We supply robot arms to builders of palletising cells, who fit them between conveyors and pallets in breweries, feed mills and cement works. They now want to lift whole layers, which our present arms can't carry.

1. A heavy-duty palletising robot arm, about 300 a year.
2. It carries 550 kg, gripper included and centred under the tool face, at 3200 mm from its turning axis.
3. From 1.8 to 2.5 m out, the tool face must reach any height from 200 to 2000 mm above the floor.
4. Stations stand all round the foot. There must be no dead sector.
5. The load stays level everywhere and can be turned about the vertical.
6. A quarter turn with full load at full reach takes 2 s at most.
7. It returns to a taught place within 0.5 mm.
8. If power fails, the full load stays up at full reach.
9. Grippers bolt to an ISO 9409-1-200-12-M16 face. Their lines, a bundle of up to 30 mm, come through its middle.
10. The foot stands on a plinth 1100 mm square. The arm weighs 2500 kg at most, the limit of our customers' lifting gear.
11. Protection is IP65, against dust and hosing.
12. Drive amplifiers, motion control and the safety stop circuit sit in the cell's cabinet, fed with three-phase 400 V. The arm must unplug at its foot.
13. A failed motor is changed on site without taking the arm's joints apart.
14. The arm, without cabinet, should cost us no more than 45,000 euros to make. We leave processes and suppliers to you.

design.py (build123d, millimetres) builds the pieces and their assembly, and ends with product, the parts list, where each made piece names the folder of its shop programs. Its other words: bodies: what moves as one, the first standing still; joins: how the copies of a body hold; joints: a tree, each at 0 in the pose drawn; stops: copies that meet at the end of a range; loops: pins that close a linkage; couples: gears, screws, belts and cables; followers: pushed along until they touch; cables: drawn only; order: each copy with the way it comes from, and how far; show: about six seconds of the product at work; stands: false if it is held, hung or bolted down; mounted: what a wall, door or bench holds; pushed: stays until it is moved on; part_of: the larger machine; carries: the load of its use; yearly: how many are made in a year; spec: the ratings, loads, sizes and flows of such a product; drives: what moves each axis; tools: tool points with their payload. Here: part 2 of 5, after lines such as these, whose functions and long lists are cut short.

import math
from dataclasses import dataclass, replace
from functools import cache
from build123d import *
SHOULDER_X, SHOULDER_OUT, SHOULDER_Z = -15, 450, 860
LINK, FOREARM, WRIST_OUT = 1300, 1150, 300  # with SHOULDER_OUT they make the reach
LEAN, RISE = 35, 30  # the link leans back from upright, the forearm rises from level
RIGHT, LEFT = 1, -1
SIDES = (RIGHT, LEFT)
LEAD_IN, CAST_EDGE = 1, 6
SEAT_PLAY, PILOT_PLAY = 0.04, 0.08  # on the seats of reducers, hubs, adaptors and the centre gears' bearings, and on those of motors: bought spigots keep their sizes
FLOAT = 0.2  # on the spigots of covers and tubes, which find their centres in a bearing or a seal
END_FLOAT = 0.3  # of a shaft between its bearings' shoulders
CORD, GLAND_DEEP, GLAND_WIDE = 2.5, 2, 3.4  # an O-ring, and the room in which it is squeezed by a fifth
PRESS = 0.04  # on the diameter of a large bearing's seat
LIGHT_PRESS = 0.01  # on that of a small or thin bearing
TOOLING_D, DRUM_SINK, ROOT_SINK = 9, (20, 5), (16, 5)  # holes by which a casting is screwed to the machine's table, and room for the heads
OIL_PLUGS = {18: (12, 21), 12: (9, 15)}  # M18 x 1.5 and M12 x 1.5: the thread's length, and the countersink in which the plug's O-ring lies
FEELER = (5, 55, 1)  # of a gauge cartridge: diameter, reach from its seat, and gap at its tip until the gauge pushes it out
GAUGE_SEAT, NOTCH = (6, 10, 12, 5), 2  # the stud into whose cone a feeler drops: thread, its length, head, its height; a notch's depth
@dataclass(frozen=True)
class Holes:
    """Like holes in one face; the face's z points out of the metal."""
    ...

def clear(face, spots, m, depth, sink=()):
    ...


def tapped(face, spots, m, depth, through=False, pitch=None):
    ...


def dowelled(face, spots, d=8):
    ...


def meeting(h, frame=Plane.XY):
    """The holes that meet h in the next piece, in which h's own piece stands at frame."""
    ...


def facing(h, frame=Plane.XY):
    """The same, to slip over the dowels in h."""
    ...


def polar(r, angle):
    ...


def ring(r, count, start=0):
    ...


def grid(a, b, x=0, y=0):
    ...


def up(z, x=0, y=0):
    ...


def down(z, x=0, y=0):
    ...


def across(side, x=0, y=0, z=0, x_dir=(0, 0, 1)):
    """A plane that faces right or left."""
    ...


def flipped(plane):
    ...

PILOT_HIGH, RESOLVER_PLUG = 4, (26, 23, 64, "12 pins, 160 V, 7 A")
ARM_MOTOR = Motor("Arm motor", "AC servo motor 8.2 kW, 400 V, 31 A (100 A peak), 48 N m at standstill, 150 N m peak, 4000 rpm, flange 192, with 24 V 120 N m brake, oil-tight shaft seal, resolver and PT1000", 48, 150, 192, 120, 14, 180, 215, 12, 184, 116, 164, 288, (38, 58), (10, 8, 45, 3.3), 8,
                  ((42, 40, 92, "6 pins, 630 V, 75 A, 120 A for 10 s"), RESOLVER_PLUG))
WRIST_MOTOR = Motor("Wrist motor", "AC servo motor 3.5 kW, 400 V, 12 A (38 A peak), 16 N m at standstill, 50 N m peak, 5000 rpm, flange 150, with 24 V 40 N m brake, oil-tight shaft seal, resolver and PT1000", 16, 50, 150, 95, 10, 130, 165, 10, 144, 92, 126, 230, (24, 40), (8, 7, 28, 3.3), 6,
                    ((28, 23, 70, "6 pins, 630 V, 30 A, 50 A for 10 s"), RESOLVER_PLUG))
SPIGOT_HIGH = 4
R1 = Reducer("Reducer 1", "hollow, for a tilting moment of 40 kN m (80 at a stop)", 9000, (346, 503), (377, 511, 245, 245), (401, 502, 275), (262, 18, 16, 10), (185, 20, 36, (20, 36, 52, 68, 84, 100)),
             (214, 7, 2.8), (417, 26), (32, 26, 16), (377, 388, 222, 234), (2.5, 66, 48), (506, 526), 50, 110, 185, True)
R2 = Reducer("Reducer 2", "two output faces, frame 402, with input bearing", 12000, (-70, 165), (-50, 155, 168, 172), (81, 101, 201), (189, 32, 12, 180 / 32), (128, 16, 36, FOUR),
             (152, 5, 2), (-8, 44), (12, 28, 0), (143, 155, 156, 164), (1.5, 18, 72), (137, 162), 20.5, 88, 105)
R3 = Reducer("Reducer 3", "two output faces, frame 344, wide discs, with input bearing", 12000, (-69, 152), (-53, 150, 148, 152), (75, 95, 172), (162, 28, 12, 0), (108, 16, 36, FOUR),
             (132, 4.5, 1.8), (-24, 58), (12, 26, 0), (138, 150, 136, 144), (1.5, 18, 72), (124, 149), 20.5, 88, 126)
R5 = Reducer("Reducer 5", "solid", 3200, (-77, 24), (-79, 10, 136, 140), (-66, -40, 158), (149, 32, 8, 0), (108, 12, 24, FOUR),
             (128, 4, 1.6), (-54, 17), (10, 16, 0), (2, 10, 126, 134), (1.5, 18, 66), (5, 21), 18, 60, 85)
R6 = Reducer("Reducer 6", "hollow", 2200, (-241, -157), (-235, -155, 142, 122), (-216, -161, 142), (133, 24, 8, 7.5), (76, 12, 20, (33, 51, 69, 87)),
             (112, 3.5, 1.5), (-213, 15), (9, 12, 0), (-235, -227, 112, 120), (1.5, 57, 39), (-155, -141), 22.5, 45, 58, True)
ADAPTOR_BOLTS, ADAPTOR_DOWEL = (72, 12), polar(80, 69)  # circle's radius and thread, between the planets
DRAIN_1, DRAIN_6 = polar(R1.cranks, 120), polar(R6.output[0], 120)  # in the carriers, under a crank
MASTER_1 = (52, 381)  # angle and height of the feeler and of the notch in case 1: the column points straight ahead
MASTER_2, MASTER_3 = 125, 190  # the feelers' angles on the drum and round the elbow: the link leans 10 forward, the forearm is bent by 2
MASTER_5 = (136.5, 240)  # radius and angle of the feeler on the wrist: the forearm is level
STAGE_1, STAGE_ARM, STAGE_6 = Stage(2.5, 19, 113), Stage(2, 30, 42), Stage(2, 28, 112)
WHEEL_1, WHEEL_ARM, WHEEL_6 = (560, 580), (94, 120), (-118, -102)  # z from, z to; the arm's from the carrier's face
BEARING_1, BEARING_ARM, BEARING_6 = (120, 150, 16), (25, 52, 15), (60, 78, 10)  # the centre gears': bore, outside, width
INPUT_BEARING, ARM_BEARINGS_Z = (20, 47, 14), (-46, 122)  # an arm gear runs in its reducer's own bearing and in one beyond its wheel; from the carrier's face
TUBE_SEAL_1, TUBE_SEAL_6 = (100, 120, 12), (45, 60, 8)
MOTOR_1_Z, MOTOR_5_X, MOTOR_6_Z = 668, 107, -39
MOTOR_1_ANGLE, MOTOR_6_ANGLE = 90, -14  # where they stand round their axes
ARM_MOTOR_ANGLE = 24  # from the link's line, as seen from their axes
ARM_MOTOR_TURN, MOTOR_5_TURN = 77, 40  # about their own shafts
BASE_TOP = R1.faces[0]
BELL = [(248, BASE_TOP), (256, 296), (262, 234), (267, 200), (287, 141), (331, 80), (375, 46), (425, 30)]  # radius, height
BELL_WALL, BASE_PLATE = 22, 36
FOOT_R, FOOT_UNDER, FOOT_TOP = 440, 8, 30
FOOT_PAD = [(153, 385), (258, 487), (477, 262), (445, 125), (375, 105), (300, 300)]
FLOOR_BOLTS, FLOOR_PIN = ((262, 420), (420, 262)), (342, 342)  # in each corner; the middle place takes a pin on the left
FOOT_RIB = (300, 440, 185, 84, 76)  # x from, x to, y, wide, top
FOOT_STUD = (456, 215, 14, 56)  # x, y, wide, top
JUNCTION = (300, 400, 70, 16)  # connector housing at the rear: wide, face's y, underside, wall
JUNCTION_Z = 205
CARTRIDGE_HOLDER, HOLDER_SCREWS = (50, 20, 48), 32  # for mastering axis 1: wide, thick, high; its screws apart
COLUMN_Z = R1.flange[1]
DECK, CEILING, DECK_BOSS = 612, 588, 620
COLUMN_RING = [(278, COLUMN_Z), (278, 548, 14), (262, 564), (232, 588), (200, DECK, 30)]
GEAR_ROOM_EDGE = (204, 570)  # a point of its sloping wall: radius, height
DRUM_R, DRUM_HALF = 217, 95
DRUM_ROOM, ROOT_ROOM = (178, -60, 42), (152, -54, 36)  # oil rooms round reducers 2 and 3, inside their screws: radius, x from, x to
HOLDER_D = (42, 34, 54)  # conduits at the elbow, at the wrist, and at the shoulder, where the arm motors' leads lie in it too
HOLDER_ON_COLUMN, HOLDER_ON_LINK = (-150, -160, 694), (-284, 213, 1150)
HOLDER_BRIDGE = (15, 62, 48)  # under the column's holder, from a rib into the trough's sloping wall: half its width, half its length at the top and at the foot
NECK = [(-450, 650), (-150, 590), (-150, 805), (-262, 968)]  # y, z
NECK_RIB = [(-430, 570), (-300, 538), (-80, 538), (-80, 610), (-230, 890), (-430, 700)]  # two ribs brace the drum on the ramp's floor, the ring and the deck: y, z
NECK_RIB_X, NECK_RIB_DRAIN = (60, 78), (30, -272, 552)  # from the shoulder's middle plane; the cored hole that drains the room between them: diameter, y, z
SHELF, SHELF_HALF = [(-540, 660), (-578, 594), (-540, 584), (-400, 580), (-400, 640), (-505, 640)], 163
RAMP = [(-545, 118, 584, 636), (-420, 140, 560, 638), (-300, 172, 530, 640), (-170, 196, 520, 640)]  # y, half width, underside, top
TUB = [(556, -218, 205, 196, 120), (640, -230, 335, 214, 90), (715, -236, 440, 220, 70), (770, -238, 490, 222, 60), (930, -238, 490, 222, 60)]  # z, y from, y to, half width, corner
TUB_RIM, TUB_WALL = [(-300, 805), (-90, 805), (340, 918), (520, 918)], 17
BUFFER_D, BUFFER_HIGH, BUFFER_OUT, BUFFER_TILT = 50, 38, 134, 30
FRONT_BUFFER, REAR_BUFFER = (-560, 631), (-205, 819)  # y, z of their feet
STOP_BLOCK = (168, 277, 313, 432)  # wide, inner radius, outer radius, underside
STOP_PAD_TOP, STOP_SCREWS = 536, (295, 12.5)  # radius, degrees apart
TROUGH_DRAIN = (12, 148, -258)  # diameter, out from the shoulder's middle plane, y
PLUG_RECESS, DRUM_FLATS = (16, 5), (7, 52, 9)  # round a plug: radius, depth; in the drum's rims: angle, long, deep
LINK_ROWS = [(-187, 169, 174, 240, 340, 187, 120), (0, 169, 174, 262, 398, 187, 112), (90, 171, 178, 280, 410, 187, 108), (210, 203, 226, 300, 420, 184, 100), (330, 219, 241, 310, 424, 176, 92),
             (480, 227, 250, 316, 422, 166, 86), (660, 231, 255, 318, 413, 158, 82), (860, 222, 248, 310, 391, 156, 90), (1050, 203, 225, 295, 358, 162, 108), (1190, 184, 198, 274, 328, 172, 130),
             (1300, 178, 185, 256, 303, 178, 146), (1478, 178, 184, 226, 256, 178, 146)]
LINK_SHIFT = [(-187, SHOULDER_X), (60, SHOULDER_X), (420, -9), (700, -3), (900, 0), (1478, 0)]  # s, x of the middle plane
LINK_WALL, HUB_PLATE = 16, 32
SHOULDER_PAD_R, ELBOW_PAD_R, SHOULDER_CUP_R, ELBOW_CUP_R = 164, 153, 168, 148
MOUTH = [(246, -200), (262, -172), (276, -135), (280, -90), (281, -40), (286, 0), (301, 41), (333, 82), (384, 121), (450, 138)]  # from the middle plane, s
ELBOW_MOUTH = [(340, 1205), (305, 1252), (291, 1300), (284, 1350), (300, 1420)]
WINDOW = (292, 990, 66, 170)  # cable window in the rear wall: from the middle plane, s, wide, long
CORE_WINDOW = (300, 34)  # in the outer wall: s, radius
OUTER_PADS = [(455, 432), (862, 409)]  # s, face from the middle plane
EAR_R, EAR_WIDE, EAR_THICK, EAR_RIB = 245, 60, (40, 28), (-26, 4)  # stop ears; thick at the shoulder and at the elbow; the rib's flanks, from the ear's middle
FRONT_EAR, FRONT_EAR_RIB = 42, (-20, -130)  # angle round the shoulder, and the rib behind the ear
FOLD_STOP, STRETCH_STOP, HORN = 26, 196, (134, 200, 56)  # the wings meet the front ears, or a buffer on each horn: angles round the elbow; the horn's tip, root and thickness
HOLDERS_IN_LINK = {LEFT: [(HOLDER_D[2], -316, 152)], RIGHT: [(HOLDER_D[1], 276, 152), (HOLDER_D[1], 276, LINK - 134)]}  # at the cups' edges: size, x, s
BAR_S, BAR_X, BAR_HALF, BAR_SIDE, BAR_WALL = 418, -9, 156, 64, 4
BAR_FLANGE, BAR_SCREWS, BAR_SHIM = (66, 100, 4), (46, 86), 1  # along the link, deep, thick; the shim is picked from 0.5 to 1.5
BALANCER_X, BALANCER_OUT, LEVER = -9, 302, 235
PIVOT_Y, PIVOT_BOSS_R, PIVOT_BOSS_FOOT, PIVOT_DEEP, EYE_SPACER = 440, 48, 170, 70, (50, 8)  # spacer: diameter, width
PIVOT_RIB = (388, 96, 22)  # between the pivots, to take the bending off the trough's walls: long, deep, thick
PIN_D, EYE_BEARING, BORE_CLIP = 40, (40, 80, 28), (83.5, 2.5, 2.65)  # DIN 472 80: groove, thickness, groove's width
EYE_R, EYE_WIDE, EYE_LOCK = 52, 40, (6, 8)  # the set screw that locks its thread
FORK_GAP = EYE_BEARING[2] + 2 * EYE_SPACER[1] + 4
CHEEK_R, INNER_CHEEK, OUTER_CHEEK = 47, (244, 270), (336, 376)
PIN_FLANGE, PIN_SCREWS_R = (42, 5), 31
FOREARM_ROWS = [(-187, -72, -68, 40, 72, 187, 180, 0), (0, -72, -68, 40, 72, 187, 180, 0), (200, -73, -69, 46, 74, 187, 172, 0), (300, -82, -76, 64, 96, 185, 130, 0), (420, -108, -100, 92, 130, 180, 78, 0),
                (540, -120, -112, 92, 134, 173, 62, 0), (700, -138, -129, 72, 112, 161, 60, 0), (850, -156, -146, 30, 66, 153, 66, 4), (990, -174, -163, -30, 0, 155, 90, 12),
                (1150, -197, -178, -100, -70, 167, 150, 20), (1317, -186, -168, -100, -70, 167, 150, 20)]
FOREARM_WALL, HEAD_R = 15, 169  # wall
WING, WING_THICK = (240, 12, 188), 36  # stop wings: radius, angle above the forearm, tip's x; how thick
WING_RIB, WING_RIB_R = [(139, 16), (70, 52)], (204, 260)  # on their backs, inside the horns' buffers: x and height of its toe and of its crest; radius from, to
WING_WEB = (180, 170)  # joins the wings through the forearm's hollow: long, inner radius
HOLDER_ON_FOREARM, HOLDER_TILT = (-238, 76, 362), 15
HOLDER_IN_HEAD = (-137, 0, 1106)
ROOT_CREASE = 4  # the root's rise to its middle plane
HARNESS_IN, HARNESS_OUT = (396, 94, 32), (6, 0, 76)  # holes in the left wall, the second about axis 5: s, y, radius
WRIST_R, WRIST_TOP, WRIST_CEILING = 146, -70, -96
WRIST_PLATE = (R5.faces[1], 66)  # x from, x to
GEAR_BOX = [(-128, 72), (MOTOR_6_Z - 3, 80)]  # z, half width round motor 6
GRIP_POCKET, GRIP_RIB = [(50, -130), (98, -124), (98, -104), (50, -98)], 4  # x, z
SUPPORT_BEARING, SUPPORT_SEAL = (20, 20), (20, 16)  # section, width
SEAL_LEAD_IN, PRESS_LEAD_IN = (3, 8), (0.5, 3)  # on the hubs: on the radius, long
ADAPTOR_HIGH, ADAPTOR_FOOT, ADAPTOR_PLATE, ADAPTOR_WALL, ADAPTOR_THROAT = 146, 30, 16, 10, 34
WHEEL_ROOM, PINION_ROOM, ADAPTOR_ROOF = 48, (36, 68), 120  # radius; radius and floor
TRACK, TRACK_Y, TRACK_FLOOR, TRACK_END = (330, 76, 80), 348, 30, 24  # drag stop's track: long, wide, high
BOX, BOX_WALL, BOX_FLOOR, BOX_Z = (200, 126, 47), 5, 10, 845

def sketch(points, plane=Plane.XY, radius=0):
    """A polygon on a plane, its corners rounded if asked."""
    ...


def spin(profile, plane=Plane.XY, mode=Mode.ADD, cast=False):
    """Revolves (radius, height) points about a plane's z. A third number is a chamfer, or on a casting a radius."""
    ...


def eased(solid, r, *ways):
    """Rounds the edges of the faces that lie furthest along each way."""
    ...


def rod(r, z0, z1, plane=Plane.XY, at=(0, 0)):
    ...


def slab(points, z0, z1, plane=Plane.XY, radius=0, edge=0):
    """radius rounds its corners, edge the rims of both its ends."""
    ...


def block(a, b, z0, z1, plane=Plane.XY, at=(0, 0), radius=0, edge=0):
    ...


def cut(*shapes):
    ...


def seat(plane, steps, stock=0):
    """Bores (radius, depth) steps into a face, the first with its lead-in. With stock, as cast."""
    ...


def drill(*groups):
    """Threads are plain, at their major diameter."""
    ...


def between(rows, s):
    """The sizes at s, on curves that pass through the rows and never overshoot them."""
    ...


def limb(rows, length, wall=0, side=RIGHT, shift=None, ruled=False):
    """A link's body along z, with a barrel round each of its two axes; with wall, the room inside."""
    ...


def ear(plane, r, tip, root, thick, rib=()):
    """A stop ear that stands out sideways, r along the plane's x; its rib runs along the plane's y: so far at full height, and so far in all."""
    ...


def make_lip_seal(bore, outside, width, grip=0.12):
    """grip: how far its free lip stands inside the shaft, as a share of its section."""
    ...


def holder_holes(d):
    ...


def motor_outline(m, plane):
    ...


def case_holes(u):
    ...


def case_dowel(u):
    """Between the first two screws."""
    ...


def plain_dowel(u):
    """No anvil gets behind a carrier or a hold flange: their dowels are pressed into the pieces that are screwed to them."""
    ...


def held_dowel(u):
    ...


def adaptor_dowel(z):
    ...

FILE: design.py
def make_reducer_seal(u):
    return make_lip_seal(2 * u.seal[2], 2 * u.seal[3], u.seal[1] - u.seal[0])


# ================================================================ seats that recur
def spigot_seat(r, depth):
    return r + SEAT_PLAY / 2, depth


def sealed_seat(r, depth, start=0):
    """With a rebate for an O-ring in its mouth: the ring goes in free, and the flange squeezes it against the floor."""
    return [(r + GLAND_WIDE, start + GLAND_DEEP), spigot_seat(r, depth)]


def motor_seat(m):
    """An O-ring lies on its floor."""
    return [(m.pilot / 2 + PILOT_PLAY / 2, PILOT_HIGH + GLAND_DEEP)]


def oil_port(face, deep, way=10, m=18):
    """A plug's thread, and the way from it to the oil room."""
    long, bevel = OIL_PLUGS[m]
    return [Holes(face, [(0, 0)], m, long + 1, 1.5, False, bevel=bevel), Holes(face, [(0, 0)], way, deep, through=False)]


def cartridge_port(face, thick):
    """A gauge cartridge's thread, and its feeler's way through a lug."""
    return [tapped(face, [(0, 0)], 12, 10, pitch=1), Holes(face, [(0, 0)], FEELER[0] + 1, thick)]


def seat_thread(face):
    return tapped(face, [(0, 0)], GAUGE_SEAT[0], GAUGE_SEAT[1] + 1)


def oil_room(plane, r, z0, z1, corner):
    spin([(0, z0), (r, z0, corner), (r, z1, corner), (0, z1)], plane, Mode.SUBTRACT, cast=True)


def earth_thread(face):
    return tapped(face, [(0, 0)], 6, 13)


def holder_pad(place, d):
    return Plane(place * Pos(0, 0, -d / 2 - 14))


def holder_threads(pad, d):
    return tapped(pad, holder_holes(d).spots, 6, 12)


# ================================================================ base
CORNERS = [(i, j) for i in SIDES for j in SIDES]
JUNCTION_FACE = Plane((0, JUNCTION[1], JUNCTION_Z), (1, 0, 0), (0, 1, 0))
PANEL, PANEL_SCREWS = (JUNCTION[0], 250), [(x, y) for x in (-138, 0, 138) for y in (-113, 0, 113) if x or y]
SPOT_FACE = 2  # deep
BASE_SCREWS = clear(down(BASE_TOP - BASE_PLATE - SPOT_FACE), R1.output_spots(), R1.output[1], BASE_PLATE + SPOT_FACE, (32, SPOT_FACE))
FOOT_HOLES = clear(up(FOOT_TOP + 1), [(i * x, j * y) for i, j in CORNERS for x, y in FLOOR_BOLTS] + [(FLOOR_PIN[0], j * FLOOR_PIN[1]) for j in SIDES], 24, FOOT_TOP + 1, (48, SPOT_FACE))
FOOT_PINS = Holes(up(FOOT_TOP), [(-FLOOR_PIN[0], j * FLOOR_PIN[1]) for j in SIDES], 20, FOOT_TOP, reamed=True)
TRACK_SPOTS = grid(TRACK[0] - TRACK_END, 54)
BASE_EARTH, BASE_SEAT = earth_thread(down(BASE_TOP - BASE_PLATE + 4, 0, 135)), [spigot_seat(R1.pilot, BASE_PLATE + 10)]
BASE_TOOLING = Holes(up(FOOT_TOP), ring(FOOT_R - 12, 4), TOOLING_D, FOOT_TOP - FOOT_UNDER)
TRACK_DOWELS = dowelled(up(BASE_TOP, y=TRACK_Y), [(s * 100, 0) for s in SIDES], 20)
CARTRIDGE_R = R1.case[2] + FEELER[1] + FEELER[2]
HOLDER_SEAT = Plane(Rot(0, 0, MASTER_1[0] - 90) * Pos(0, CARTRIDGE_R - CARTRIDGE_HOLDER[1] / 2, BASE_TOP))
HOLDER_SPOTS, HOLDER_LEDGE = [(s * HOLDER_SCREWS / 2, 0) for s in SIDES], (CARTRIDGE_HOLDER[0] + 6, 64, -19)  # the ledge: wide, deep, its middle's y
DRAIN_WINDOW = (34, DRAIN_1)  # the drain of reducer 1 is reached through the connector plate's opening
BASE_DOWEL = meeting(plain_dowel(R1))
BASE_HOLES = [BASE_SCREWS, BASE_DOWEL, TRACK_DOWELS, tapped(HOLDER_SEAT, HOLDER_SPOTS, 8, 16), FOOT_HOLES, FOOT_PINS, tapped(JUNCTION_FACE, PANEL_SCREWS, 6, 14), tapped(up(BASE_TOP, y=TRACK_Y), TRACK_SPOTS, 10, 24), BASE_EARTH, BASE_TOOLING]


def bell(wall=0):
    """The flared cone; with wall, the room under it."""
    top = BASE_TOP - (BASE_PLATE - 4 if wall else 4)
    points = [(r - wall, min(z, top)) for r, z in BELL[:4]] + [(r - wall, z - wall * k / 3) for k, (r, z) in enumerate(BELL[4:-1], 1)] + [(BELL[-1][0] - 2 * wall, -10 if wall else FOOT_TOP - 1)]
    with BuildSketch(Plane.XZ) as section:
        with BuildLine():
            Spline(*points)
            Polyline(points[-1], (0, points[-1][1]), (0, top), points[0])
        make_face()
    return Solid.revolve(section.sketch.face(), 360, Axis.Z)


def base_casting(stock=0):
    wide, face, under, wall = JUNCTION
    x0, x1, y, rib, top = FOOT_RIB
    with BuildPart() as base:
        add([bell(), rod(FOOT_R, FOOT_UNDER, FOOT_TOP - 0.5), rod(BELL[0][0] - 2, BASE_TOP - 10, BASE_TOP + stock)])
        add([slab([(i * a, j * b) for a, b in FOOT_PAD], -stock, FOOT_TOP, radius=14) for i, j in CORNERS])
        for i, j in CORNERS:
            levels = [sketch([(i * a, j * y + b * half) for a, b in ((x0, 1), (end, 1), (end, -1), (x0, -1))], up(z), 10) for z, end, half in ((FOOT_TOP - 4, x1 + 4, rib / 2 + 6), (top, x1 - 3, rib / 2 - 8))]
            add(eased(Solid.make_loft([level.outer_wire() for level in levels], ruled=True), CAST_EDGE, (0, 0, 1)))
        add([block(FOOT_STUD[2], 40, FOOT_TOP - 2, FOOT_STUD[3], at=(s * FOOT_STUD[0], FOOT_STUD[1] + 25), radius=5) for s in SIDES])
        add(block(wide, BASE_TOP - 6 - under, 150 - face, 0, JUNCTION_FACE, radius=12))
        add(block(TRACK[0] + 8, TRACK[1] + 8, BASE_TOP - 30, BASE_TOP + stock, at=(0, TRACK_Y), radius=8))
        add(block(*HOLDER_LEDGE[:2], -30, stock, HOLDER_SEAT, (0, HOLDER_LEDGE[2]), 6))
        cut(bell(BELL_WALL), block(wide - 3 * wall, PANEL[1] - 3 * wall, 150 - face, 0, JUNCTION_FACE, radius=20))
        under = BASE_SCREWS.face.origin.Z
        spin([(R1.output[0] - 22, under), (R1.output[0] + 22, under), (R1.output[0] + 22, under + 8), (R1.output[0] - 22, under + 8)])
        seat(up(BASE_TOP), BASE_SEAT, stock)
        cut(rod(DRAIN_WINDOW[0] / 2, under - 10, BASE_TOP + 10, at=DRAIN_WINDOW[1]))
    return base.part


def make_base():
    with BuildPart() as base:
        add(base_casting())
        drill(*BASE_HOLES)
    return base.part


HOLDER_BOLTS = clear(up(CARTRIDGE_HOLDER[2]), HOLDER_SPOTS, 8, CARTRIDGE_HOLDER[2])
HOLDER_PORT = cartridge_port(Plane((0, CARTRIDGE_HOLDER[1] / 2, MASTER_1[1] - BASE_TOP), (1, 0, 0), (0, 1, 0)), CARTRIDGE_HOLDER[1])


def make_cartridge_holder():
    with BuildPart() as holder:
        Box(*CARTRIDGE_HOLDER, align=(Align.CENTER, Align.CENTER, Align.MIN))
        drill(HOLDER_BOLTS, *HOLDER_PORT)
    return holder.part


# ================================================================ rotating column
def drum(side):
    return across(side, SHOULDER_X, -SHOULDER_OUT, SHOULDER_Z)


def pivot(side):
    return across(side, BALANCER_X, PIVOT_Y, SHOULDER_Z)


def radial(axis, angle, r, along=0):
    """A face on a drum about x, angle up from the front."""
    return Plane(Pos(axis) * Pos(along, 0, 0) * Rot(90 - angle, 0, 0) * Pos(0, 0, r))


SHOULDER = (SHOULDER_X, -SHOULDER_OUT, SHOULDER_Z)
MOTOR_1_FACE = up(MOTOR_1_Z, *polar(STAGE_1.distance, MOTOR_1_ANGLE))
FRONT_BUFFERS = tapped(Plane(Pos(SHOULDER_X, *FRONT_BUFFER) * Rot(90 - BUFFER_TILT, 0, 0)), [(s * BUFFER_OUT, 0) for s in SIDES], 10, 22)
REAR_BUFFERS = tapped(up(REAR_BUFFER[1], SHOULDER_X, REAR_BUFFER[0]), FRONT_BUFFERS.spots, 10, 22)
STOP_SPOTS = [polar(STOP_SCREWS[0], 90 + k * STOP_SCREWS[1]) for k in (-1, 0, 1)]  # seen from below
BOX_FACE = Plane((BALANCER_X, TUB[-1][2] + 4, BOX_Z), (-1, 0, 0), (0, 1, 0))
BOX_SPOTS = grid(BOX[0] - 70, BOX[1] - 26)
PIVOT_FACE = BALANCER_OUT - EYE_BEARING[2] / 2 - EYE_SPACER[1]
# each gear is filled by measure through its drain, while the air leaves at its upper plug
DRUM_FILLER = oil_port(radial(SHOULDER, 21, DRUM_R + 2 - PLUG_RECESS[1]), DRUM_R - DRUM_ROOM[0])
DRUM_DRAIN = oil_port(down(566, SHOULDER_X, -480), SHOULDER_Z - DRUM_ROOM[0] - 566 + 6, 12)
DECK_FILLER = oil_port(up(DECK + 10, 120, -110), DECK + 12 - CEILING, 14)
TROUGH_DRAINS = Holes(down(516, SHOULDER_X, TROUGH_DRAIN[2]), [(s * TROUGH_DRAIN[1], 0) for s in SIDES], TROUGH_DRAIN[0], 44)
COLUMN_HOLDER, COLUMN_EARTH = Pos(HOLDER_ON_COLUMN) * Rot(0, 0, -90), earth_thread(up(DECK + 16, -110, 0))
COLUMN_PAD = holder_pad(COLUMN_HOLDER, HOLDER_D[2])
EAR_TIP, DRUM_LUG = 110, 36  # the shoulder's ears from the middle plane; the lug's length
DRUM_CARTRIDGE = cartridge_port(Plane(radial(SHOULDER, MASTER_2, EAR_R, EAR_TIP - GAUGE_SEAT[3] - FEELER[1] - FEELER[2]).location * Rot(0, -90, 0)), DRUM_LUG)
STOP_DOWELS = dowelled(down(COLUMN_Z), [polar(STOP_SCREWS[0], 90 + s * STOP_SCREWS[1] / 2) for s in SIDES], 16)
REAR_LUGS = Holes(up(TUB_RIM[-1][1] - 4, BALANCER_X, TUB[-1][2] + 16), [(s * 140, 0) for s in SIDES], TOOLING_D, 24)
COLUMN_TOOLING = [Holes(up(SHELF[-1][1], SHOULDER_X, -490), [(s * 150, 0) for s in SIDES], TOOLING_D, 60), REAR_LUGS]
DRUM_THREADS = [tapped(drum(s).offset(R2.flange[0]), R2.case_spots(), R2.bolts[2], 33) for s in SIDES]
DRUM_SINKS = [Holes(h.face, h.spots[k::2], *DRUM_SINK, through=False) for k, h in enumerate(DRUM_THREADS)]
DRUM_PILOTS = Holes(DRUM_SINKS[0].face, DRUM_SINKS[0].spots, TOOLING_D, 2 * R2.flange[0])
COLUMN_HOLES = [tapped(down(COLUMN_Z), R1.case_spots(), R1.bolts[2], 32), tapped(down(COLUMN_Z), STOP_SPOTS, 16, 23), tapped(MOTOR_1_FACE, ARM_MOTOR.spots(), ARM_MOTOR.screw, 24),
                *DRUM_THREADS, *DRUM_SINKS, DRUM_PILOTS, *[tapped(pivot(s).offset(PIVOT_FACE - PIVOT_DEEP), [(0, 0)], 12, 26) for s in SIDES],
                FRONT_BUFFERS, REAR_BUFFERS, tapped(BOX_FACE, BOX_SPOTS, 6, 12), holder_threads(COLUMN_PAD, HOLDER_D[2]), COLUMN_EARTH,
                *DRUM_FILLER, *DRUM_DRAIN, *DECK_FILLER, *DRUM_CARTRIDGE, TROUGH_DRAINS, facing(case_dowel(R1)), facing(case_dowel(R2), drum(RIGHT)), STOP_DOWELS, *COLUMN_TOOLING]
COLUMN_SEAT = [spigot_seat(R1.case[3], R1.case[1] - COLUMN_Z + GLAND_DEEP)]
GEAR_SEAT_1 = down(WHEEL_1[1] + 4), [spigot_seat(BEARING_1[1] / 2, BEARING_1[2] - 2 + END_FLOAT), (BEARING_1[1] / 2 - 5, BEARING_1[2] + 2)]
SEAL_SEAT_1 = up(DECK_BOSS), [(TUBE_SEAL_1[1] / 2, TUBE_SEAL_1[2]), (R1.bore + 4, 32)]
DRUM_SEAT = [(R2.flange[2] + 1, DRUM_HALF - R2.flange[0]), *sealed_seat(R2.case[2], DRUM_HALF - 38, DRUM_HALF - R2.flange[0])]
SIDE_VIEW = Plane((SHOULDER_X, 0, 0), (0, 1, 0), (1, 0, 0))  # y and z, on the shoulder's middle plane


def tub(wall=0):
    """The open trough round motor 1, which carries the balancers' pivots."""
    sections = []
    for z in [TUB[0][0], CEILING, DECK, 640, 680, 720, 750, 775][2 * bool(wall):]:
        y0, y1, half, corner = between(TUB, z)
        slope = 1.8 if z < 760 else 1
        sections.append(sketch([(BALANCER_X + i * (half - wall), y) for i, y in ((1, y0 + wall), (1, y1 - slope * wall), (-1, y1 - slope * wall), (-1, y0 + wall))], up(z), corner - wall))
    return Solid.make_loft([s.outer_wire() for s in sections]).fuse(Solid.extrude(sections[-1], (0, 0, TUB[-1][0] - 775)))


def ramp(wall=0):
    sections = [sketch([(SHOULDER_X + i * (half - wall), z) for i, z in ((1, z0 + wall), (1, z1 - wall), (-1, z1 - wall), (-1, z0 + wall))], Plane.XZ.offset(-y), 8 if wall else 22) for y, half, z0, z1 in RAMP[bool(wall):]]
    return Solid.make_loft([s.outer_wire() for s in sections])

def column_casting(stock=0):
    wide, _, reach, _ = STOP_BLOCK
    with BuildPart() as column:
        add(tub())
        cut(slab([*TUB_RIM, (520, 1000), (-300, 1000)], -300, 300, SIDE_VIEW))
        add([ramp(), slab(SHELF, -SHELF_HALF, SHELF_HALF, SIDE_VIEW, 8, CAST_EDGE), slab(NECK, 6 - DRUM_HALF, DRUM_HALF - 6, SIDE_VIEW, 20, 2 * CAST_EDGE)])
        cut(tub(TUB_WALL), ramp(TUB_WALL), slab([(-420, 616), (-100, 616), (-100, 880), (-320, 880)], 24 - DRUM_HALF, DRUM_HALF - 24, SIDE_VIEW, 20))
        cut(rod(38, -60, 60, Plane((-150, -228, 690), (1, 0, 0), (0, 1, 0))))  # the conduit leaves here
        drain = rod(NECK_RIB_DRAIN[0] / 2, -DRUM_HALF, DRUM_HALF, SIDE_VIEW, NECK_RIB_DRAIN[1:])
        add([slab(NECK_RIB, *sorted(s * x for x in NECK_RIB_X), SIDE_VIEW, edge=CAST_EDGE) - drain for s in SIDES])
        spin([(0, COLUMN_Z - stock), (COLUMN_RING[0][0], COLUMN_Z - stock), *COLUMN_RING[1:], (0, DECK)], cast=True)
        spin([(0, -DRUM_HALF), (DRUM_R, -DRUM_HALF, 9), (DRUM_R + 2, 0), (DRUM_R, DRUM_HALF, 9), (0, DRUM_HALF)], drum(RIGHT), cast=True)
        add(eased((block(wide, 100, COLUMN_Z - stock, STOP_PAD_TOP, at=(0, -280)) & rod(reach + 2, COLUMN_Z - stock, STOP_PAD_TOP)).solid(), CAST_EDGE, (0, 0, 1)))
        add([block(ARM_MOTOR.flange + 4, ARM_MOTOR.flange + 4, CEILING - MOTOR_1_Z, stock, MOTOR_1_FACE, radius=22), rod(78, DECK - 2, DECK_BOSS), block(BOX[0] - 40, BOX[1] - 6, -20, 0, BOX_FACE, radius=8)])
        add([block(46, 14, -20, 4, Plane(Rot(0, 0, s * 60) * Pos(0, -COLUMN_RING[0][0], 532) * Rot(90, 0, 0)), radius=6, edge=3) for s in SIDES])
        add([rod(PIVOT_BOSS_R, PIVOT_BOSS_FOOT, PIVOT_FACE + stock, pivot(s)) for s in SIDES] + [rod(BUFFER_D / 2 + 3, -40, 0, h.face, p) for h in (FRONT_BUFFERS, REAR_BUFFERS) for p in h.spots])
        add(block(*PIVOT_RIB[:2], -PIVOT_RIB[2] / 2, PIVOT_RIB[2] / 2, up(SHOULDER_Z, BALANCER_X, PIVOT_Y - 1), radius=8, edge=5))
        (half, top, foot), under = HOLDER_BRIDGE, DECK - 20 - COLUMN_PAD.origin.Z
        add(slab([(-foot, under), (top, under), (top, 0), (-top, 0)], -half, half, Plane(COLUMN_PAD.origin, (1, 0, 0), (0, -1, 0))))
        add([rod(r, -deep, 0, h.face) for h, r, deep in ((DRUM_DRAIN[0], 20, 110), (DECK_FILLER[0], 18, 18), (COLUMN_EARTH, 16, 20))])
        add(block(54, 28, -DRUM_LUG, 0, DRUM_CARTRIDGE[0].face, (-13, 0), 13))
        add([block(44, 60, 570, 622, at=(196, -140), radius=8, edge=4), block(24, 36, 530, 562, at=(-272, 0), radius=5, edge=3)])  # pads for the cell's own holders
        cut(rod(PLUG_RECESS[0], 0, 10, DRUM_FILLER[0].face), *[block(10, DRUM_FLATS[1], 0, 20, radial(SHOULDER, DRUM_FLATS[0], DRUM_R - DRUM_FLATS[2], s * DRUM_HALF)) for s in SIDES])
        add([block(62, 76, -10, 7, radial(SHOULDER, 66, DRUM_R, 14), radius=26, edge=CAST_EDGE), *[block(44, 56, -REAR_LUGS.depth, 0, REAR_LUGS.face, (x, -6), 12) for x, _ in REAR_LUGS.spots]])
        cut(block(300, 300, DRUM_R - 1, DRUM_R + 10, up(SHOULDER_Z, SHOULDER_X, -SHOULDER_OUT)))  # it stands on this flat to be machined
        spin([(0, COLUMN_Z - 10), (232, COLUMN_Z - 10), (232, 535, 20), GEAR_ROOM_EDGE, (190, CEILING, 8), (90, CEILING, 3), (90, GEAR_SEAT_1[0].origin.Z - stock), (0, GEAR_SEAT_1[0].origin.Z - stock)], mode=Mode.SUBTRACT, cast=True)
        oil_room(drum(RIGHT), *DRUM_ROOM, 6)
        cut(rod(ARM_MOTOR.pilot / 2 - 8, DECK - MOTOR_1_Z, 0, MOTOR_1_FACE), rod(34, -100, 0, MOTOR_1_FACE))
        for plane, steps in [(down(COLUMN_Z), COLUMN_SEAT), GEAR_SEAT_1, SEAL_SEAT_1, (MOTOR_1_FACE, motor_seat(ARM_MOTOR))]:
            seat(plane, steps, stock)
        for side in SIDES:
            seat(drum(side).offset(DRUM_HALF), DRUM_SEAT, stock / 2)
            seat(pivot(side).offset(PIVOT_FACE), [(PIN_D / 2, PIVOT_DEEP)], stock)
    return column.part


def make_column():
    with BuildPart() as column:
        add(column_casting())
        drill(*COLUMN_HOLES)
    return column.part


# ================================================================ link halves
def hubs(side):
    """Reducer, outward plane, pad's radius and cup's radius at each end; the planes' x points to the motor."""
    along, back = polar(1, ARM_MOTOR_ANGLE)
    return [(R2, across(side, SHOULDER_X, x_dir=(0, -back, -along)), SHOULDER_PAD_R, SHOULDER_CUP_R), (R3, across(side, z=LINK, x_dir=(0, back, along)), ELBOW_PAD_R, ELBOW_CUP_R)]


def fork(side):
    return across(side, BALANCER_X, LEVER)


def bar_face(side):
    return flipped(across(side, BAR_X, 0, BAR_S).offset(BAR_HALF))


def hub_screws(side):
    return [clear(plane.offset(u.faces[1] + HUB_PLATE + SPOT_FACE), u.output_spots(), u.output[1], HUB_PLATE + SPOT_FACE, (26, SPOT_FACE)) for u, plane, _, _ in hubs(side)]


def round_hub(side, end, angle):
    """The outward plane at the shoulder (0) or the elbow (1); its x is turned from the link's length toward its front."""
    plane = across(side, 0, 0, LINK, (0, 0, -1)) if end else across(side, SHOULDER_X)
    return Plane(plane.location * Rot(0, 0, side * angle * plane.x_dir.Z))


LINK_LUGS = [(0, 133, 181), (1, 85, 174)]  # for lifting: end, angle, radius
LINK_HOLDER = Plane(HOLDER_ON_LINK, (0, 0, 1), (0, 1, 0)).location
LINK_PAD = holder_pad(LINK_HOLDER, HOLDER_D[0])


REAR_EAR, STRETCHED = -45, round_hub(RIGHT, 1, STRETCH_STOP)
LINK_EARS = [(0, FRONT_EAR, EAR_R, EAR_TIP, 232, FRONT_EAR_RIB), (0, REAR_EAR, EAR_R, EAR_TIP, 232, (130, 235)), (1, FOLD_STOP, WING[0], 144, 228, (6, 130)), (1, -33, EAR_R - 32, 144, 228, (-6, -130))]  # end, angle, radius, tip, root, rib
HORN_FACE = -WING_THICK / 2 - BUFFER_HIGH  # from the wing's middle plane
HORN_OUT = WING[2] + GAUGE_SEAT[3] + FEELER[1] + FEELER[2]
ELBOW_CARTRIDGE = cartridge_port(Plane(round_hub(RIGHT, 1, MASTER_3).location * Pos(WING[0], 0, HORN_OUT)), HORN_OUT - HORN[1])
EAR_SEAT = seat_thread(flipped(Plane(round_hub(RIGHT, 0, REAR_EAR).location * Pos(EAR_R, 0, EAR_TIP))))


def horn_buffer(side):
    return tapped(Plane(STRETCHED.location * Pos(WING[0], HORN_FACE, side * (HORN[0] + EAR_WIDE / 2)) * Rot(-90, 0, 0)), [(0, 0)], 10, 19)


def link_holders(side):
    """Size and place of the holders inside a link half; they are reached through its cups."""
    return [(d, across(side, x, 0, s).location) for d, x, s in HOLDERS_IN_LINK[side]]


def link_dowels(side):
    return [meeting(held_dowel(u), plane) if side == RIGHT else facing(hub_dowels(u)[1], plane) for u, plane, _, _ in hubs(side)]


def link_tooling(side):
    return [Holes(round_hub(side, end, angle).offset(254), [(r + 17, 0)], TOOLING_D, 28) for end, angle, r in LINK_LUGS]


def link_holes(side):
    outer = fork(side).offset(OUTER_CHEEK[1])
    own = [*ELBOW_CARTRIDGE, EAR_SEAT] if side == RIGHT else [holder_threads(LINK_PAD, HOLDER_D[0])]
    return [*hub_screws(side), *link_dowels(side), *link_tooling(side), tapped(bar_face(side), grid(*BAR_SCREWS), 6, 16), tapped(outer, ring(PIN_SCREWS_R, 3), 8, 18), horn_buffer(side),
            *[holder_threads(holder_pad(place, d), d) for d, place in link_holders(side)], *own]


def link_casting(side, stock=0):
    shoulder = hubs(side)[0][1]
    with BuildPart() as link:
        add(limb(LINK_ROWS, LINK, 0, side, LINK_SHIFT))
        add([rod(pad, u.faces[1] - stock, u.faces[1] + 40, plane) for u, plane, pad, _ in hubs(side)])
        add(block(BAR_FLANGE[0], BAR_FLANGE[1] + 4, -82, stock, bar_face(side), radius=5))
        add([shape for end, angle, *sizes, rib in LINK_EARS for shape in ear(round_hub(side, end, angle), *sizes, EAR_THICK[end], [side * t for t in rib])])
        if side == LEFT:
            add(block(30, 92, -60, 0, LINK_PAD, radius=5))
        add([block(46, 30, 360, face, across(side, between(LINK_SHIFT, s)[0], 0, s), (0, j * 45), 5, 3) for s, face in OUTER_PADS for j in SIDES])
        add([block(56, 62, 227, 254, round_hub(side, end, angle), (r, 0), 14, 5) for end, angle, r in LINK_LUGS])
        add([block(40, 26, 218, 238, round_hub(side, 0, 215), (186, 0), 4), block(20, 34, 173, 208, round_hub(side, 0, 141), (179, 0), 2)])
        near, far, back = WING[0] - EAR_WIDE / 2, WING[0] + EAR_WIDE / 2, HORN_FACE - HORN[2]
        add(slab([(140, back), (far, back), (far, HORN_FACE + 12), *([(WING[0] + 14, 40), (140, 40)] if side == RIGHT else [(140, HORN_FACE + 50)])], *sorted((side * HORN[1], side * HORN_OUT)), STRETCHED, 8))
        add(slab([(near, back), (far, back), (far, HORN_FACE), (near, HORN_FACE)], *sorted((side * HORN[0], side * (HORN[1] + 4))), STRETCHED, 4))
        room = limb(LINK_ROWS, LINK, LINK_WALL, side, LINK_SHIFT, ruled=True).cut(*[rod(u.output[0] + 26, 100, u.faces[1] + HUB_PLATE + SPOT_FACE, plane) for u, plane, _, _ in hubs(side)])
        cut(room)
        for middle, mouth in ((SHOULDER_X, MOUTH), (0, ELBOW_MOUTH)):
            with BuildSketch(Plane.XZ):
                with BuildLine():
                    edge = [(middle + side * u, s) for u, s in mouth]
                    Spline(*edge)
                    Polyline(edge[-1], (side * 470, edge[-1][1]), (side * 470, edge[0][1]), edge[0])
                make_face()
            extrude(amount=250, both=True, mode=Mode.SUBTRACT)
        cut(*[rod(r, u.faces[1] + start, 460, plane) for u, plane, _, cup in hubs(side) for r, start in ((cup, 70), (u.output[0] + 18, HUB_PLATE + SPOT_FACE))], rod(CORE_WINDOW[1], 380, 460, across(side, z=CORE_WINDOW[0])))
        for d, place in link_holders(side):
            pad = holder_pad(place, d)
            add([rod(9, 195 - side * (pad.origin.X - between(LINK_SHIFT, pad.origin.Z)[0]), 0, pad, p) for p in holder_holes(d).spots])
        inner = slab([(s, -side * y) for s, y in ((-95, 160), (140, 160), (140, 169), (18, LEVER + 43), (-36, LEVER + 30))], *INNER_CHEEK, across(side, BALANCER_X))
        outer = slab([(s, -side * y) for s, y in ((-33, LEVER - 33), (60, 166), (128, 96), (250, 96), (250, 104), (25, LEVER + 39))], OUTER_CHEEK[0], 420, across(side, BALANCER_X))
        flank = slab([(BALANCER_X + side * u, y) for u, y in ((OUTER_CHEEK[1] - 3, 300), (OUTER_CHEEK[1] - 3, LEVER - 30), (404, 90), (300, 90), (300, 300))], -100, 300)
        add([cheek.cut(rod(SHOULDER_CUP_R + 3, 200, 440, shoulder)) for cheek in (inner, outer & flank)])
        add([rod(CHEEK_R + 1, INNER_CHEEK[0] - 2, INNER_CHEEK[1] + 1, fork(side)), rod(CHEEK_R + 1, OUTER_CHEEK[0] - 2, OUTER_CHEEK[1] + stock, fork(side))])
        add(rod(EYE_SPACER[0] / 2 + 5, INNER_CHEEK[1], OUTER_CHEEK[0], fork(side)))
        cut(rod(EYE_R + 4, BALANCER_OUT - FORK_GAP / 2, BALANCER_OUT + FORK_GAP / 2, fork(side)))
        cut(rod(PIN_D / 2 - stock, INNER_CHEEK[0] - 3, OUTER_CHEEK[1] + 10, fork(side)), rod(CHEEK_R + 4, OUTER_CHEEK[1] + stock, 420, fork(side)))
        cut(block(46, 58, -100, stock, bar_face(side), radius=10), block(WINDOW[2], WINDOW[3], 0, 220, Plane((side * WINDOW[0], 0, WINDOW[1]), (1, 0, 0), (0, 1, 0)), radius=30))
        for u, plane, _, _ in hubs(side):
            seat(flipped(plane.offset(u.faces[1])), [spigot_seat(u.pilot, HUB_PLATE + 12)], stock)
            cut(Solid.make_cone(u.pilot - 5, u.pilot + 4, 9, plane.offset(u.faces[1] + HUB_PLATE - 6)))  # cast lead-in for the adaptor's O-ring
    return link.part


def link_half(side):
    with BuildPart() as link:
        add(link_casting(side))
        drill(*link_holes(side))
    return link.part


def make_right_link():
    return link_half(RIGHT)


def make_left_link():
    return link_half(LEFT)


# ================================================================ forearm
HEAD_FACE = across(RIGHT, R5.flange[0], 0, FOREARM)
ROOT_SEAT, HEAD_SEAT = sealed_seat(R3.case[2], R3.flange[0] - 32), [spigot_seat(R5.case[2], R5.flange[0] - R5.case[0] + GLAND_DEEP)]
HEAD_ROOM, HEAD_WALL = 22, 36  # behind the head's face
FOREARM_HOLDER = Pos(HOLDER_ON_FOREARM) * Rot(RISE, 0, 0) * Rot(0, 0, HOLDER_TILT)
HOLDER_PAD = holder_pad(FOREARM_HOLDER, HOLDER_D[0])
FOREARM_EARTH = earth_thread(Plane((-170, 80, 492), (0, 0, -1), (0, -1, 0)))
HEAD_HOLDER = across(LEFT, *HOLDER_IN_HEAD).location
HEAD_PAD = holder_pad(HEAD_HOLDER, HOLDER_D[1])
ROOT_DRAIN, ROOT_FILLER = [oil_port(radial((0, 0, 0), angle, r), r + 2 - ROOT_ROOM[0]) for angle, r in ((-5, 186), (200, 193))]
HEAD_PORTS = [oil_port(radial((R5.flange[0] - HEAD_ROOM, 0, FOREARM), angle + 180 / R5.bolts[1], HEAD_R + 3), HEAD_R + 17 - R5.case[2], 8, 12) for angle in (0, 180)]  # drain and filler, between the screws
WING_SEAT = seat_thread(Plane(across(RIGHT).location * Rot(0, 0, -WING[1]) * Pos(WING[0], 0, WING[2])))
WINGS = Plane(Rot(-WING[1], 0, 0))  # z runs out from the elbow through the wings, y to their backs
HEAD_LUG = Plane(HEAD_FACE.location * Rot(0, 0, 24))
TOP_LUG = across(RIGHT, -70, 176, 900)
ROOT_LUG, ROOT_LUG_THICK = Plane(across(RIGHT).location * Rot(0, 0, 120)), 60
EARTH_BOSS = (510, 105)  # s, y
FOREARM_TOOLING = [Holes(ROOT_LUG, [(218, 0)], TOOLING_D, ROOT_LUG_THICK), Holes(TOP_LUG, [(0, 0)], TOOLING_D, 26)]
ROOT_THREADS = [tapped(across(s).offset(R3.flange[0]), R3.case_spots(), R3.bolts[2], 33) for s in SIDES]
ROOT_SINKS = [Holes(h.face, h.spots[::2], *ROOT_SINK, through=False) for h in ROOT_THREADS]
ROOT_PILOTS = Holes(ROOT_SINKS[0].face, ROOT_SINKS[0].spots, TOOLING_D, 2 * R3.flange[0])
FOREARM_HOLES = [*ROOT_THREADS, *ROOT_SINKS, ROOT_PILOTS, tapped(HEAD_FACE, R5.case_spots(), R5.bolts[2], 18),
                 holder_threads(HOLDER_PAD, HOLDER_D[0]), holder_threads(HEAD_PAD, HOLDER_D[1]), FOREARM_EARTH, *ROOT_DRAIN, *ROOT_FILLER, *HEAD_PORTS[0], *HEAD_PORTS[1], WING_SEAT,
                 facing(case_dowel(R3), across(RIGHT)), facing(case_dowel(R5), across(RIGHT, z=FOREARM)), *FOREARM_TOOLING]


def forearm_casting(stock=0):
    half, root = R3.flange[0], -FOREARM_ROWS[0][0]
    with BuildPart() as arm:
        add(limb(FOREARM_ROWS, FOREARM))
        add([rod(R3.flange[2] + 3, -half - stock, half + stock, across(RIGHT)), rod(HEAD_R + 1, -54, -3, HEAD_FACE)])
        add([shape for side in SIDES for shape in ear(flipped(Plane(across(side).location * Rot(0, 0, -side * WING[1]))), WING[0], -WING[2], -50, WING_THICK)])
        add(slab([(side * x, y) for side in SIDES for x, y in [(WING_RIB[0][0], 0), *WING_RIB][::side]], *WING_RIB_R, WINGS, edge=4))
        add([block(70, 44, -ROOT_LUG_THICK, 0, ROOT_LUG, (203, 0), 5, 3), block(40, 72, -32, -6, HEAD_LUG, (HEAD_R - 8, 0), 8, 5), block(60, 52, -26, 0, TOP_LUG, (0, 10), 14), block(80, 50, 100, 186, across(LEFT), EARTH_BOSS, 6, 3)])
        add([block(30, 92, -22, 0, HOLDER_PAD, radius=5), block(176, 22, -50, -2, Plane(HOLDER_PAD.location * Rot(0, 0, -HOLDER_TILT)), (76, 22), 4)])
        spin([(0, -64), (root - 3, -64), (root + ROOT_CREASE, 0), (root - 6, 64), (0, 64)], across(RIGHT))
        add([rod(18, -14, 0, ROOT_FILLER[0].face), *[rod(13, -14, 0, port[0].face) for port in HEAD_PORTS]])
        cut(rod(PLUG_RECESS[0], 0, 10, ROOT_DRAIN[0].face))
        under, crest = -WING_THICK / 2, WING_RIB[1][1]
        web = block(WING_WEB[0], crest - under, WING_WEB[1], WING_RIB_R[1], WINGS, (0, (crest + under) / 2), edge=CAST_EDGE)
        walls = [rod(root - 2, -100, 100, across(RIGHT)), rod(HEAD_R + 8, -HEAD_WALL, 100, HEAD_FACE), web]
        cut(limb(FOREARM_ROWS, FOREARM, FOREARM_WALL, ruled=True).cut(*walls))
        cut(rod(R5.flange[2] + 6, -3, 200, HEAD_FACE))
        add(rod(R5.flange[2] + 2, -10, stock, HEAD_FACE))
        oil_room(across(RIGHT), *ROOT_ROOM, 3)
        cut(rod(R5.case[2] - 8, -HEAD_ROOM, 0, HEAD_FACE))
        with BuildSketch(across(RIGHT, 30, -84, 690)):  # core window
            Ellipse(118, 40)
        extrude(amount=120, mode=Mode.SUBTRACT)
        cut(rod(HARNESS_OUT[2], 70, 180, flipped(HEAD_FACE), HARNESS_OUT[:2]), rod(HARNESS_IN[2], 60, 130, across(LEFT), HARNESS_IN[:2]))
        add(block(30, 80, -8, 0, HEAD_PAD, radius=5))
        for side in SIDES:
            seat(across(side).offset(half), ROOT_SEAT, stock)
        seat(HEAD_FACE, HEAD_SEAT, stock)
    return arm.part


def make_forearm():
    with BuildPart() as arm:
        add(forearm_casting())
        drill(*FOREARM_HOLES)
    return arm.part


# ================================================================ wrist housing
AXIS_6 = up(0, 0, -WRIST_OUT)
MOTOR_6_XY = polar(STAGE_6.distance, MOTOR_6_ANGLE)
MOTOR_6_FACE = up(MOTOR_6_Z, MOTOR_6_XY[0], MOTOR_6_XY[1] - WRIST_OUT)
MOTOR_5_FACE = Plane(across(RIGHT, MOTOR_5_X).location * Rot(0, 0, MOTOR_5_TURN - 90))
WRIST_FOOT = flipped(AXIS_6.offset(R6.flange[1]))
WRIST_SCREWS = clear(across(RIGHT, WRIST_PLATE[1]), R5.output_spots(), R5.output[1], WRIST_PLATE[1] - WRIST_PLATE[0], (20, 13))
BRACKET_FACE = Plane((-152, -WRIST_OUT, -96), (0, 1, 0), (-1, 0, 0))
BRACKET_SPOTS, GUIDE_SPOTS = [(20, 0), (40, 0)], [(-18, 0), (18, 0)]
GUIDE_FACE = up(WRIST_TOP, -28, -WRIST_OUT - 78)
WRIST_FILLER = oil_port(up(WRIST_TOP, -84, -WRIST_OUT + 50), WRIST_TOP + 2 - WRIST_CEILING, 14)
WRIST_CARTRIDGE = cartridge_port(Plane(across(RIGHT).location * Pos(*polar(*MASTER_5), R5.case[1] + FEELER[1] + FEELER[2])), WRIST_PLATE[1] - WRIST_PLATE[0])
TIE_POST = tapped(up(WRIST_TOP, -122, -WRIST_OUT - 52), [(0, 0)], 6, 12)
WRIST_TOOLING = [Holes(up(-20), [(88, -165)], TOOLING_D, 120), Holes(up(-80), [(-140, -WRIST_OUT + 68)], TOOLING_D, 60)]
WRIST_DOWEL = meeting(held_dowel(R5), across(RIGHT))
WRIST_HOLES = [WRIST_SCREWS, tapped(WRIST_FOOT, R6.case_spots(), R6.bolts[2], 20), tapped(MOTOR_6_FACE, WRIST_MOTOR.spots(), WRIST_MOTOR.screw, 22), tapped(MOTOR_5_FACE, WRIST_MOTOR.spots(), WRIST_MOTOR.screw, 22),
               tapped(BRACKET_FACE, BRACKET_SPOTS, 6, 12), tapped(GUIDE_FACE, GUIDE_SPOTS, 6, 12), TIE_POST, *WRIST_FILLER, *WRIST_CARTRIDGE,
               WRIST_DOWEL, facing(case_dowel(R6), AXIS_6), *WRIST_TOOLING]
MOTOR_SEAT = motor_seat(WRIST_MOTOR)
WRIST_SEATS = {"foot": (WRIST_FOOT, [spigot_seat(R6.case[3], R6.case[1] - R6.flange[1] + GLAND_DEEP)]), "gear": (flipped(AXIS_6.offset(WHEEL_6[1] + 3)), [spigot_seat(BEARING_6[1] / 2, BEARING_6[2] - 1 + END_FLOAT), (BEARING_6[1] / 2 - 3, BEARING_6[2] + 2)]),
               "seal": (AXIS_6.offset(WRIST_TOP + 3), [(TUBE_SEAL_6[1] / 2, TUBE_SEAL_6[2]), (R6.bore + 3, 32)]), "motor 6": (MOTOR_6_FACE, MOTOR_SEAT), "motor 5": (MOTOR_5_FACE, MOTOR_SEAT),
               "carrier": (across(LEFT, WRIST_PLATE[0]), [spigot_seat(R5.pilot, SPIGOT_HIGH + 2)])}

def wrist_casting(stock=0):
    x0, x1 = WRIST_PLATE
    mx, my = MOTOR_6_FACE.origin.X, MOTOR_6_FACE.origin.Y
    with BuildPart() as wrist:
        spin([(0, R6.flange[1] - stock), (WRIST_R, R6.flange[1] - stock), (WRIST_R, WRIST_TOP, CAST_EDGE), (0, WRIST_TOP)], AXIS_6, cast=True)
        levels = [sketch([(6, my - half), (mx + half, my - half), (mx + half, my + half + 24), (6, my + half + 24)], up(z), 16) for z, half in GEAR_BOX]
        add(eased(Solid.make_loft([level.outer_wire() for level in levels], ruled=True), 10, (0, 0, -1)))
        spin([(0, x0 + 3), (WRIST_R, x0 + 3, 4), (WRIST_R, x1, 4), (0, x1)], across(RIGHT), cast=True)
        add([rod(R5.seal[2], x0 - stock, x0 + 6, across(RIGHT)), slab([(-20, -40), (-20, 150), (-46, 250), (-140, 250), (-140, 30)], x0 + 5, MOTOR_5_X - 5, across(RIGHT), 16)])
        add(slab([(60, 40), (92, 106), (-60, 226), (-100, 226), (-100, 40)], x0 + 4, x1 - 3, across(RIGHT), 8, 5))  # neck
        add(slab([(x0 + 8, -10), (x0 + 4, -10), (x0 - 2, -26), (4, -52), (-30, WRIST_TOP - 2), (x0 + 8, WRIST_TOP - 2)], 168, 186, Plane.XZ))  # web
        for face, deep in ((MOTOR_5_FACE, MOTOR_5_X - x1 + 2), (MOTOR_6_FACE, 10)):
            extrude(motor_outline(WRIST_MOTOR, face.offset(-deep)), deep + stock)
        add([rod(40, WRIST_TOP - 2, WRIST_TOP + 3 + stock, AXIS_6), block(50, 130, -138, -80, at=(-127, -WRIST_OUT + 14), radius=4)])
        add(rod(14, x0 + 3 - x1, 0, WRIST_CARTRIDGE[0].face))
        rib = block(300, 60, -GRIP_RIB / 2, GRIP_RIB / 2, up((GRIP_POCKET[0][1] + GRIP_POCKET[-1][1]) / 2, 0, -WRIST_OUT - 96))
        cut(*[slab([(s * x, z) for x, z in GRIP_POCKET], WRIST_OUT + 116, WRIST_OUT + 156, Plane.XZ, 4) - rib for s in SIDES], rod(42, WRIST_TOP + 3 + stock, 0, AXIS_6))  # grip pockets; room round the tube
        boss = WRIST_SEATS["gear"][0].origin.Z - stock
        spin([(0, -170), (R6.case[3] - 5, -170), (R6.case[3] - 5, WRIST_CEILING, 4), (47, WRIST_CEILING), (47, boss), (0, boss)], AXIS_6, Mode.SUBTRACT, cast=True)
        cut(rod(36, WHEEL_6[0] - 4 - MOTOR_6_Z, 0, MOTOR_6_FACE), rod(WRIST_MOTOR.pilot / 2 - 8, -34, 0, MOTOR_6_FACE), rod(WRIST_MOTOR.pilot / 2 - 12, -100, 0, MOTOR_5_FACE))
        cut(*[rod(11, 0, 60, WRIST_SCREWS.face, p) for p in WRIST_SCREWS.spots])
        for plane, steps in WRIST_SEATS.values():
            seat(plane, steps, stock)
    return wrist.part


def make_wrist_housing():
    with BuildPart() as wrist:
        add(wrist_casting())
        drill(*WRIST_HOLES)
    return wrist.part


# ================================================================ bearing covers, hubs and motor adaptors
def support_bearing(u):
    """Bore, outside and width."""
    bore = 2 * (u.output[0] + 12)
    return bore, bore + 2 * SUPPORT_BEARING[0], SUPPORT_BEARING[1]


def support_seal(u):
    bore = support_bearing(u)[0] + 10
    return bore, bore + 2 * SUPPORT_SEAL[0], SUPPORT_SEAL[1]


SUPPORT_DEEP = SUPPORT_SEAL[1] + 2 + SUPPORT_BEARING[1]


def cover_seat(u):
    """The bearing floats in it: the reducer alone locates the link sideways."""
    return [(support_seal(u)[1] / 2, SUPPORT_SEAL[1]), (support_bearing(u)[1] / 2 - LIGHT_PRESS / 2, SUPPORT_DEEP + 2 * END_FLOAT)]


COVER_SPIGOT = 18


def cover_casting(u, stock=0):
    """The left side's twin of a reducer's case; z points outward."""
    (_, end, spigot, body), (f0, f1, rim), bore = u.case, u.flange, support_bearing(u)[1] / 2 - 8
    spigot += stock - FLOAT / 2
    with BuildPart() as cover:
        spin([(bore, f0 - COVER_SPIGOT - stock), (spigot, f0 - COVER_SPIGOT - stock, LEAD_IN), (spigot, f0 - stock), (rim, f0 - stock), (rim, f1 + stock), (body + stock, f1 + stock), (body + stock, end + stock, LEAD_IN), (bore, end + stock)])
        seat(up(end), cover_seat(u), stock)
        seat(up(end - SUPPORT_SEAL[1]), [(cover_seat(u)[1][0], 2)], stock)
    return cover.part


def cover(u):
    with BuildPart() as part:
        add(cover_casting(u))
        drill(case_holes(u))
    return part.part


def make_shoulder_cover():
    return cover(R2)


def make_elbow_cover():
    return cover(R3)


def hub_steps(u):
    """(radius, z up to which it runs) from the carrier outward: body, bearing's seat, seal's track, spigot."""
    journal, seated = support_bearing(u)[0] / 2, u.case[1] - SUPPORT_DEEP
    return [(journal - PRESS_LEAD_IN[0], seated), (journal + PRESS / 2, seated + SUPPORT_BEARING[1]), (support_seal(u)[0] / 2, u.faces[1]), (u.pilot, u.faces[1] + SPIGOT_HIGH)]


def hub_holes(u):
    return clear(up(u.faces[1]), u.output_spots(), u.output[1], u.faces[1] + u.faces[0])


def hub_dowels(u):
    """Toward the carrier and toward the link."""
    return [dowelled(down(-u.faces[0]), plain_dowel(u).spots), dowelled(up(u.faces[1]), plain_dowel(u).spots)]


def hub_outside(u, stock=0):
    """The bearing goes on from the carrier's end and the seal from the link's, each over a cone."""
    (body, a), (journal, b), (track, face), (spigot, top) = [(r + stock, z) for r, z in hub_steps(u)]
    cone = [(track, face + stock)] if stock else [(track, face - SEAL_LEAD_IN[1]), (track - SEAL_LEAD_IN[0], face)]
    return [(body, -u.faces[0] - stock, LEAD_IN), (body, a - PRESS_LEAD_IN[1]), (journal, a), (journal, b - stock), (track, b - stock), *cone, (spigot, face + stock), (spigot, top + stock, LEAD_IN)]


def hub_casting(u, stock=0):
    """Carries the output from the carrier's plain face to the left link half; z points outward."""
    z0, face, bore, room = -u.faces[0], u.faces[1], u.pilot - 12, u.output[0] - 26
    with BuildPart() as hub:
        spin([(0, z0 - stock), *hub_outside(u, stock), (bore, face + SPIGOT_HIGH + stock), (bore, face - 22), (room, face - 24), (room, z0 + 22, 4), (0, z0 + 22)])
        seat(down(z0), [spigot_seat(u.pilot, SPIGOT_HIGH + 2)], stock)
    return hub.part


def hub(u):
    with BuildPart() as part:
        add(hub_casting(u))
        drill(hub_holes(u), *hub_dowels(u))
    return part.part


def make_shoulder_hub():
    return hub(R2)


def make_elbow_hub():
    return hub(R3)


ADAPTOR_FACE = Plane(Pos(STAGE_ARM.distance, 0, ADAPTOR_HIGH) * Rot(0, 0, ARM_MOTOR_TURN))
ADAPTOR_SCREWS = clear(up(ADAPTOR_FOOT), ring(ADAPTOR_BOLTS[0], 3, 60), ADAPTOR_BOLTS[1], ADAPTOR_FOOT, (19, SPOT_FACE))
ADAPTOR_THREADS = tapped(ADAPTOR_FACE, [ARM_MOTOR.spots()[k] for k in (0, 2, 3)], ARM_MOTOR.screw, ADAPTOR_PLATE, True)
ADAPTOR_BLIND = tapped(ADAPTOR_FACE, ARM_MOTOR.spots()[1:2], ARM_MOTOR.screw, 18)  # over the wheel's wall
ADAPTOR_CLOCK = meeting(adaptor_dowel(0))
ADAPTOR_HOLES = [ADAPTOR_SCREWS, ADAPTOR_THREADS, ADAPTOR_BLIND, ADAPTOR_CLOCK]
ADAPTOR_SEAT = [(motor_seat(ARM_MOTOR)[0][0], PILOT_HIGH + 0.5), (ADAPTOR_THROAT + 6, PILOT_HIGH + GLAND_DEEP)]  # the motor's O-ring lies inside the key holes
ADAPTOR_GROOVE = (R2.pilot - GLAND_DEEP, 10, 10 + GLAND_WIDE)  # for the O-ring in the link's bore: radius, z from, z to
ROOF_SEAT = spigot_seat(BEARING_ARM[1] / 2, ARM_BEARINGS_Z[1] + BEARING_ARM[2] + END_FLOAT - SPIGOT_HIGH - ADAPTOR_ROOF)
ROOF_RELIEF = (22, ROOF_SEAT[1] + 2)
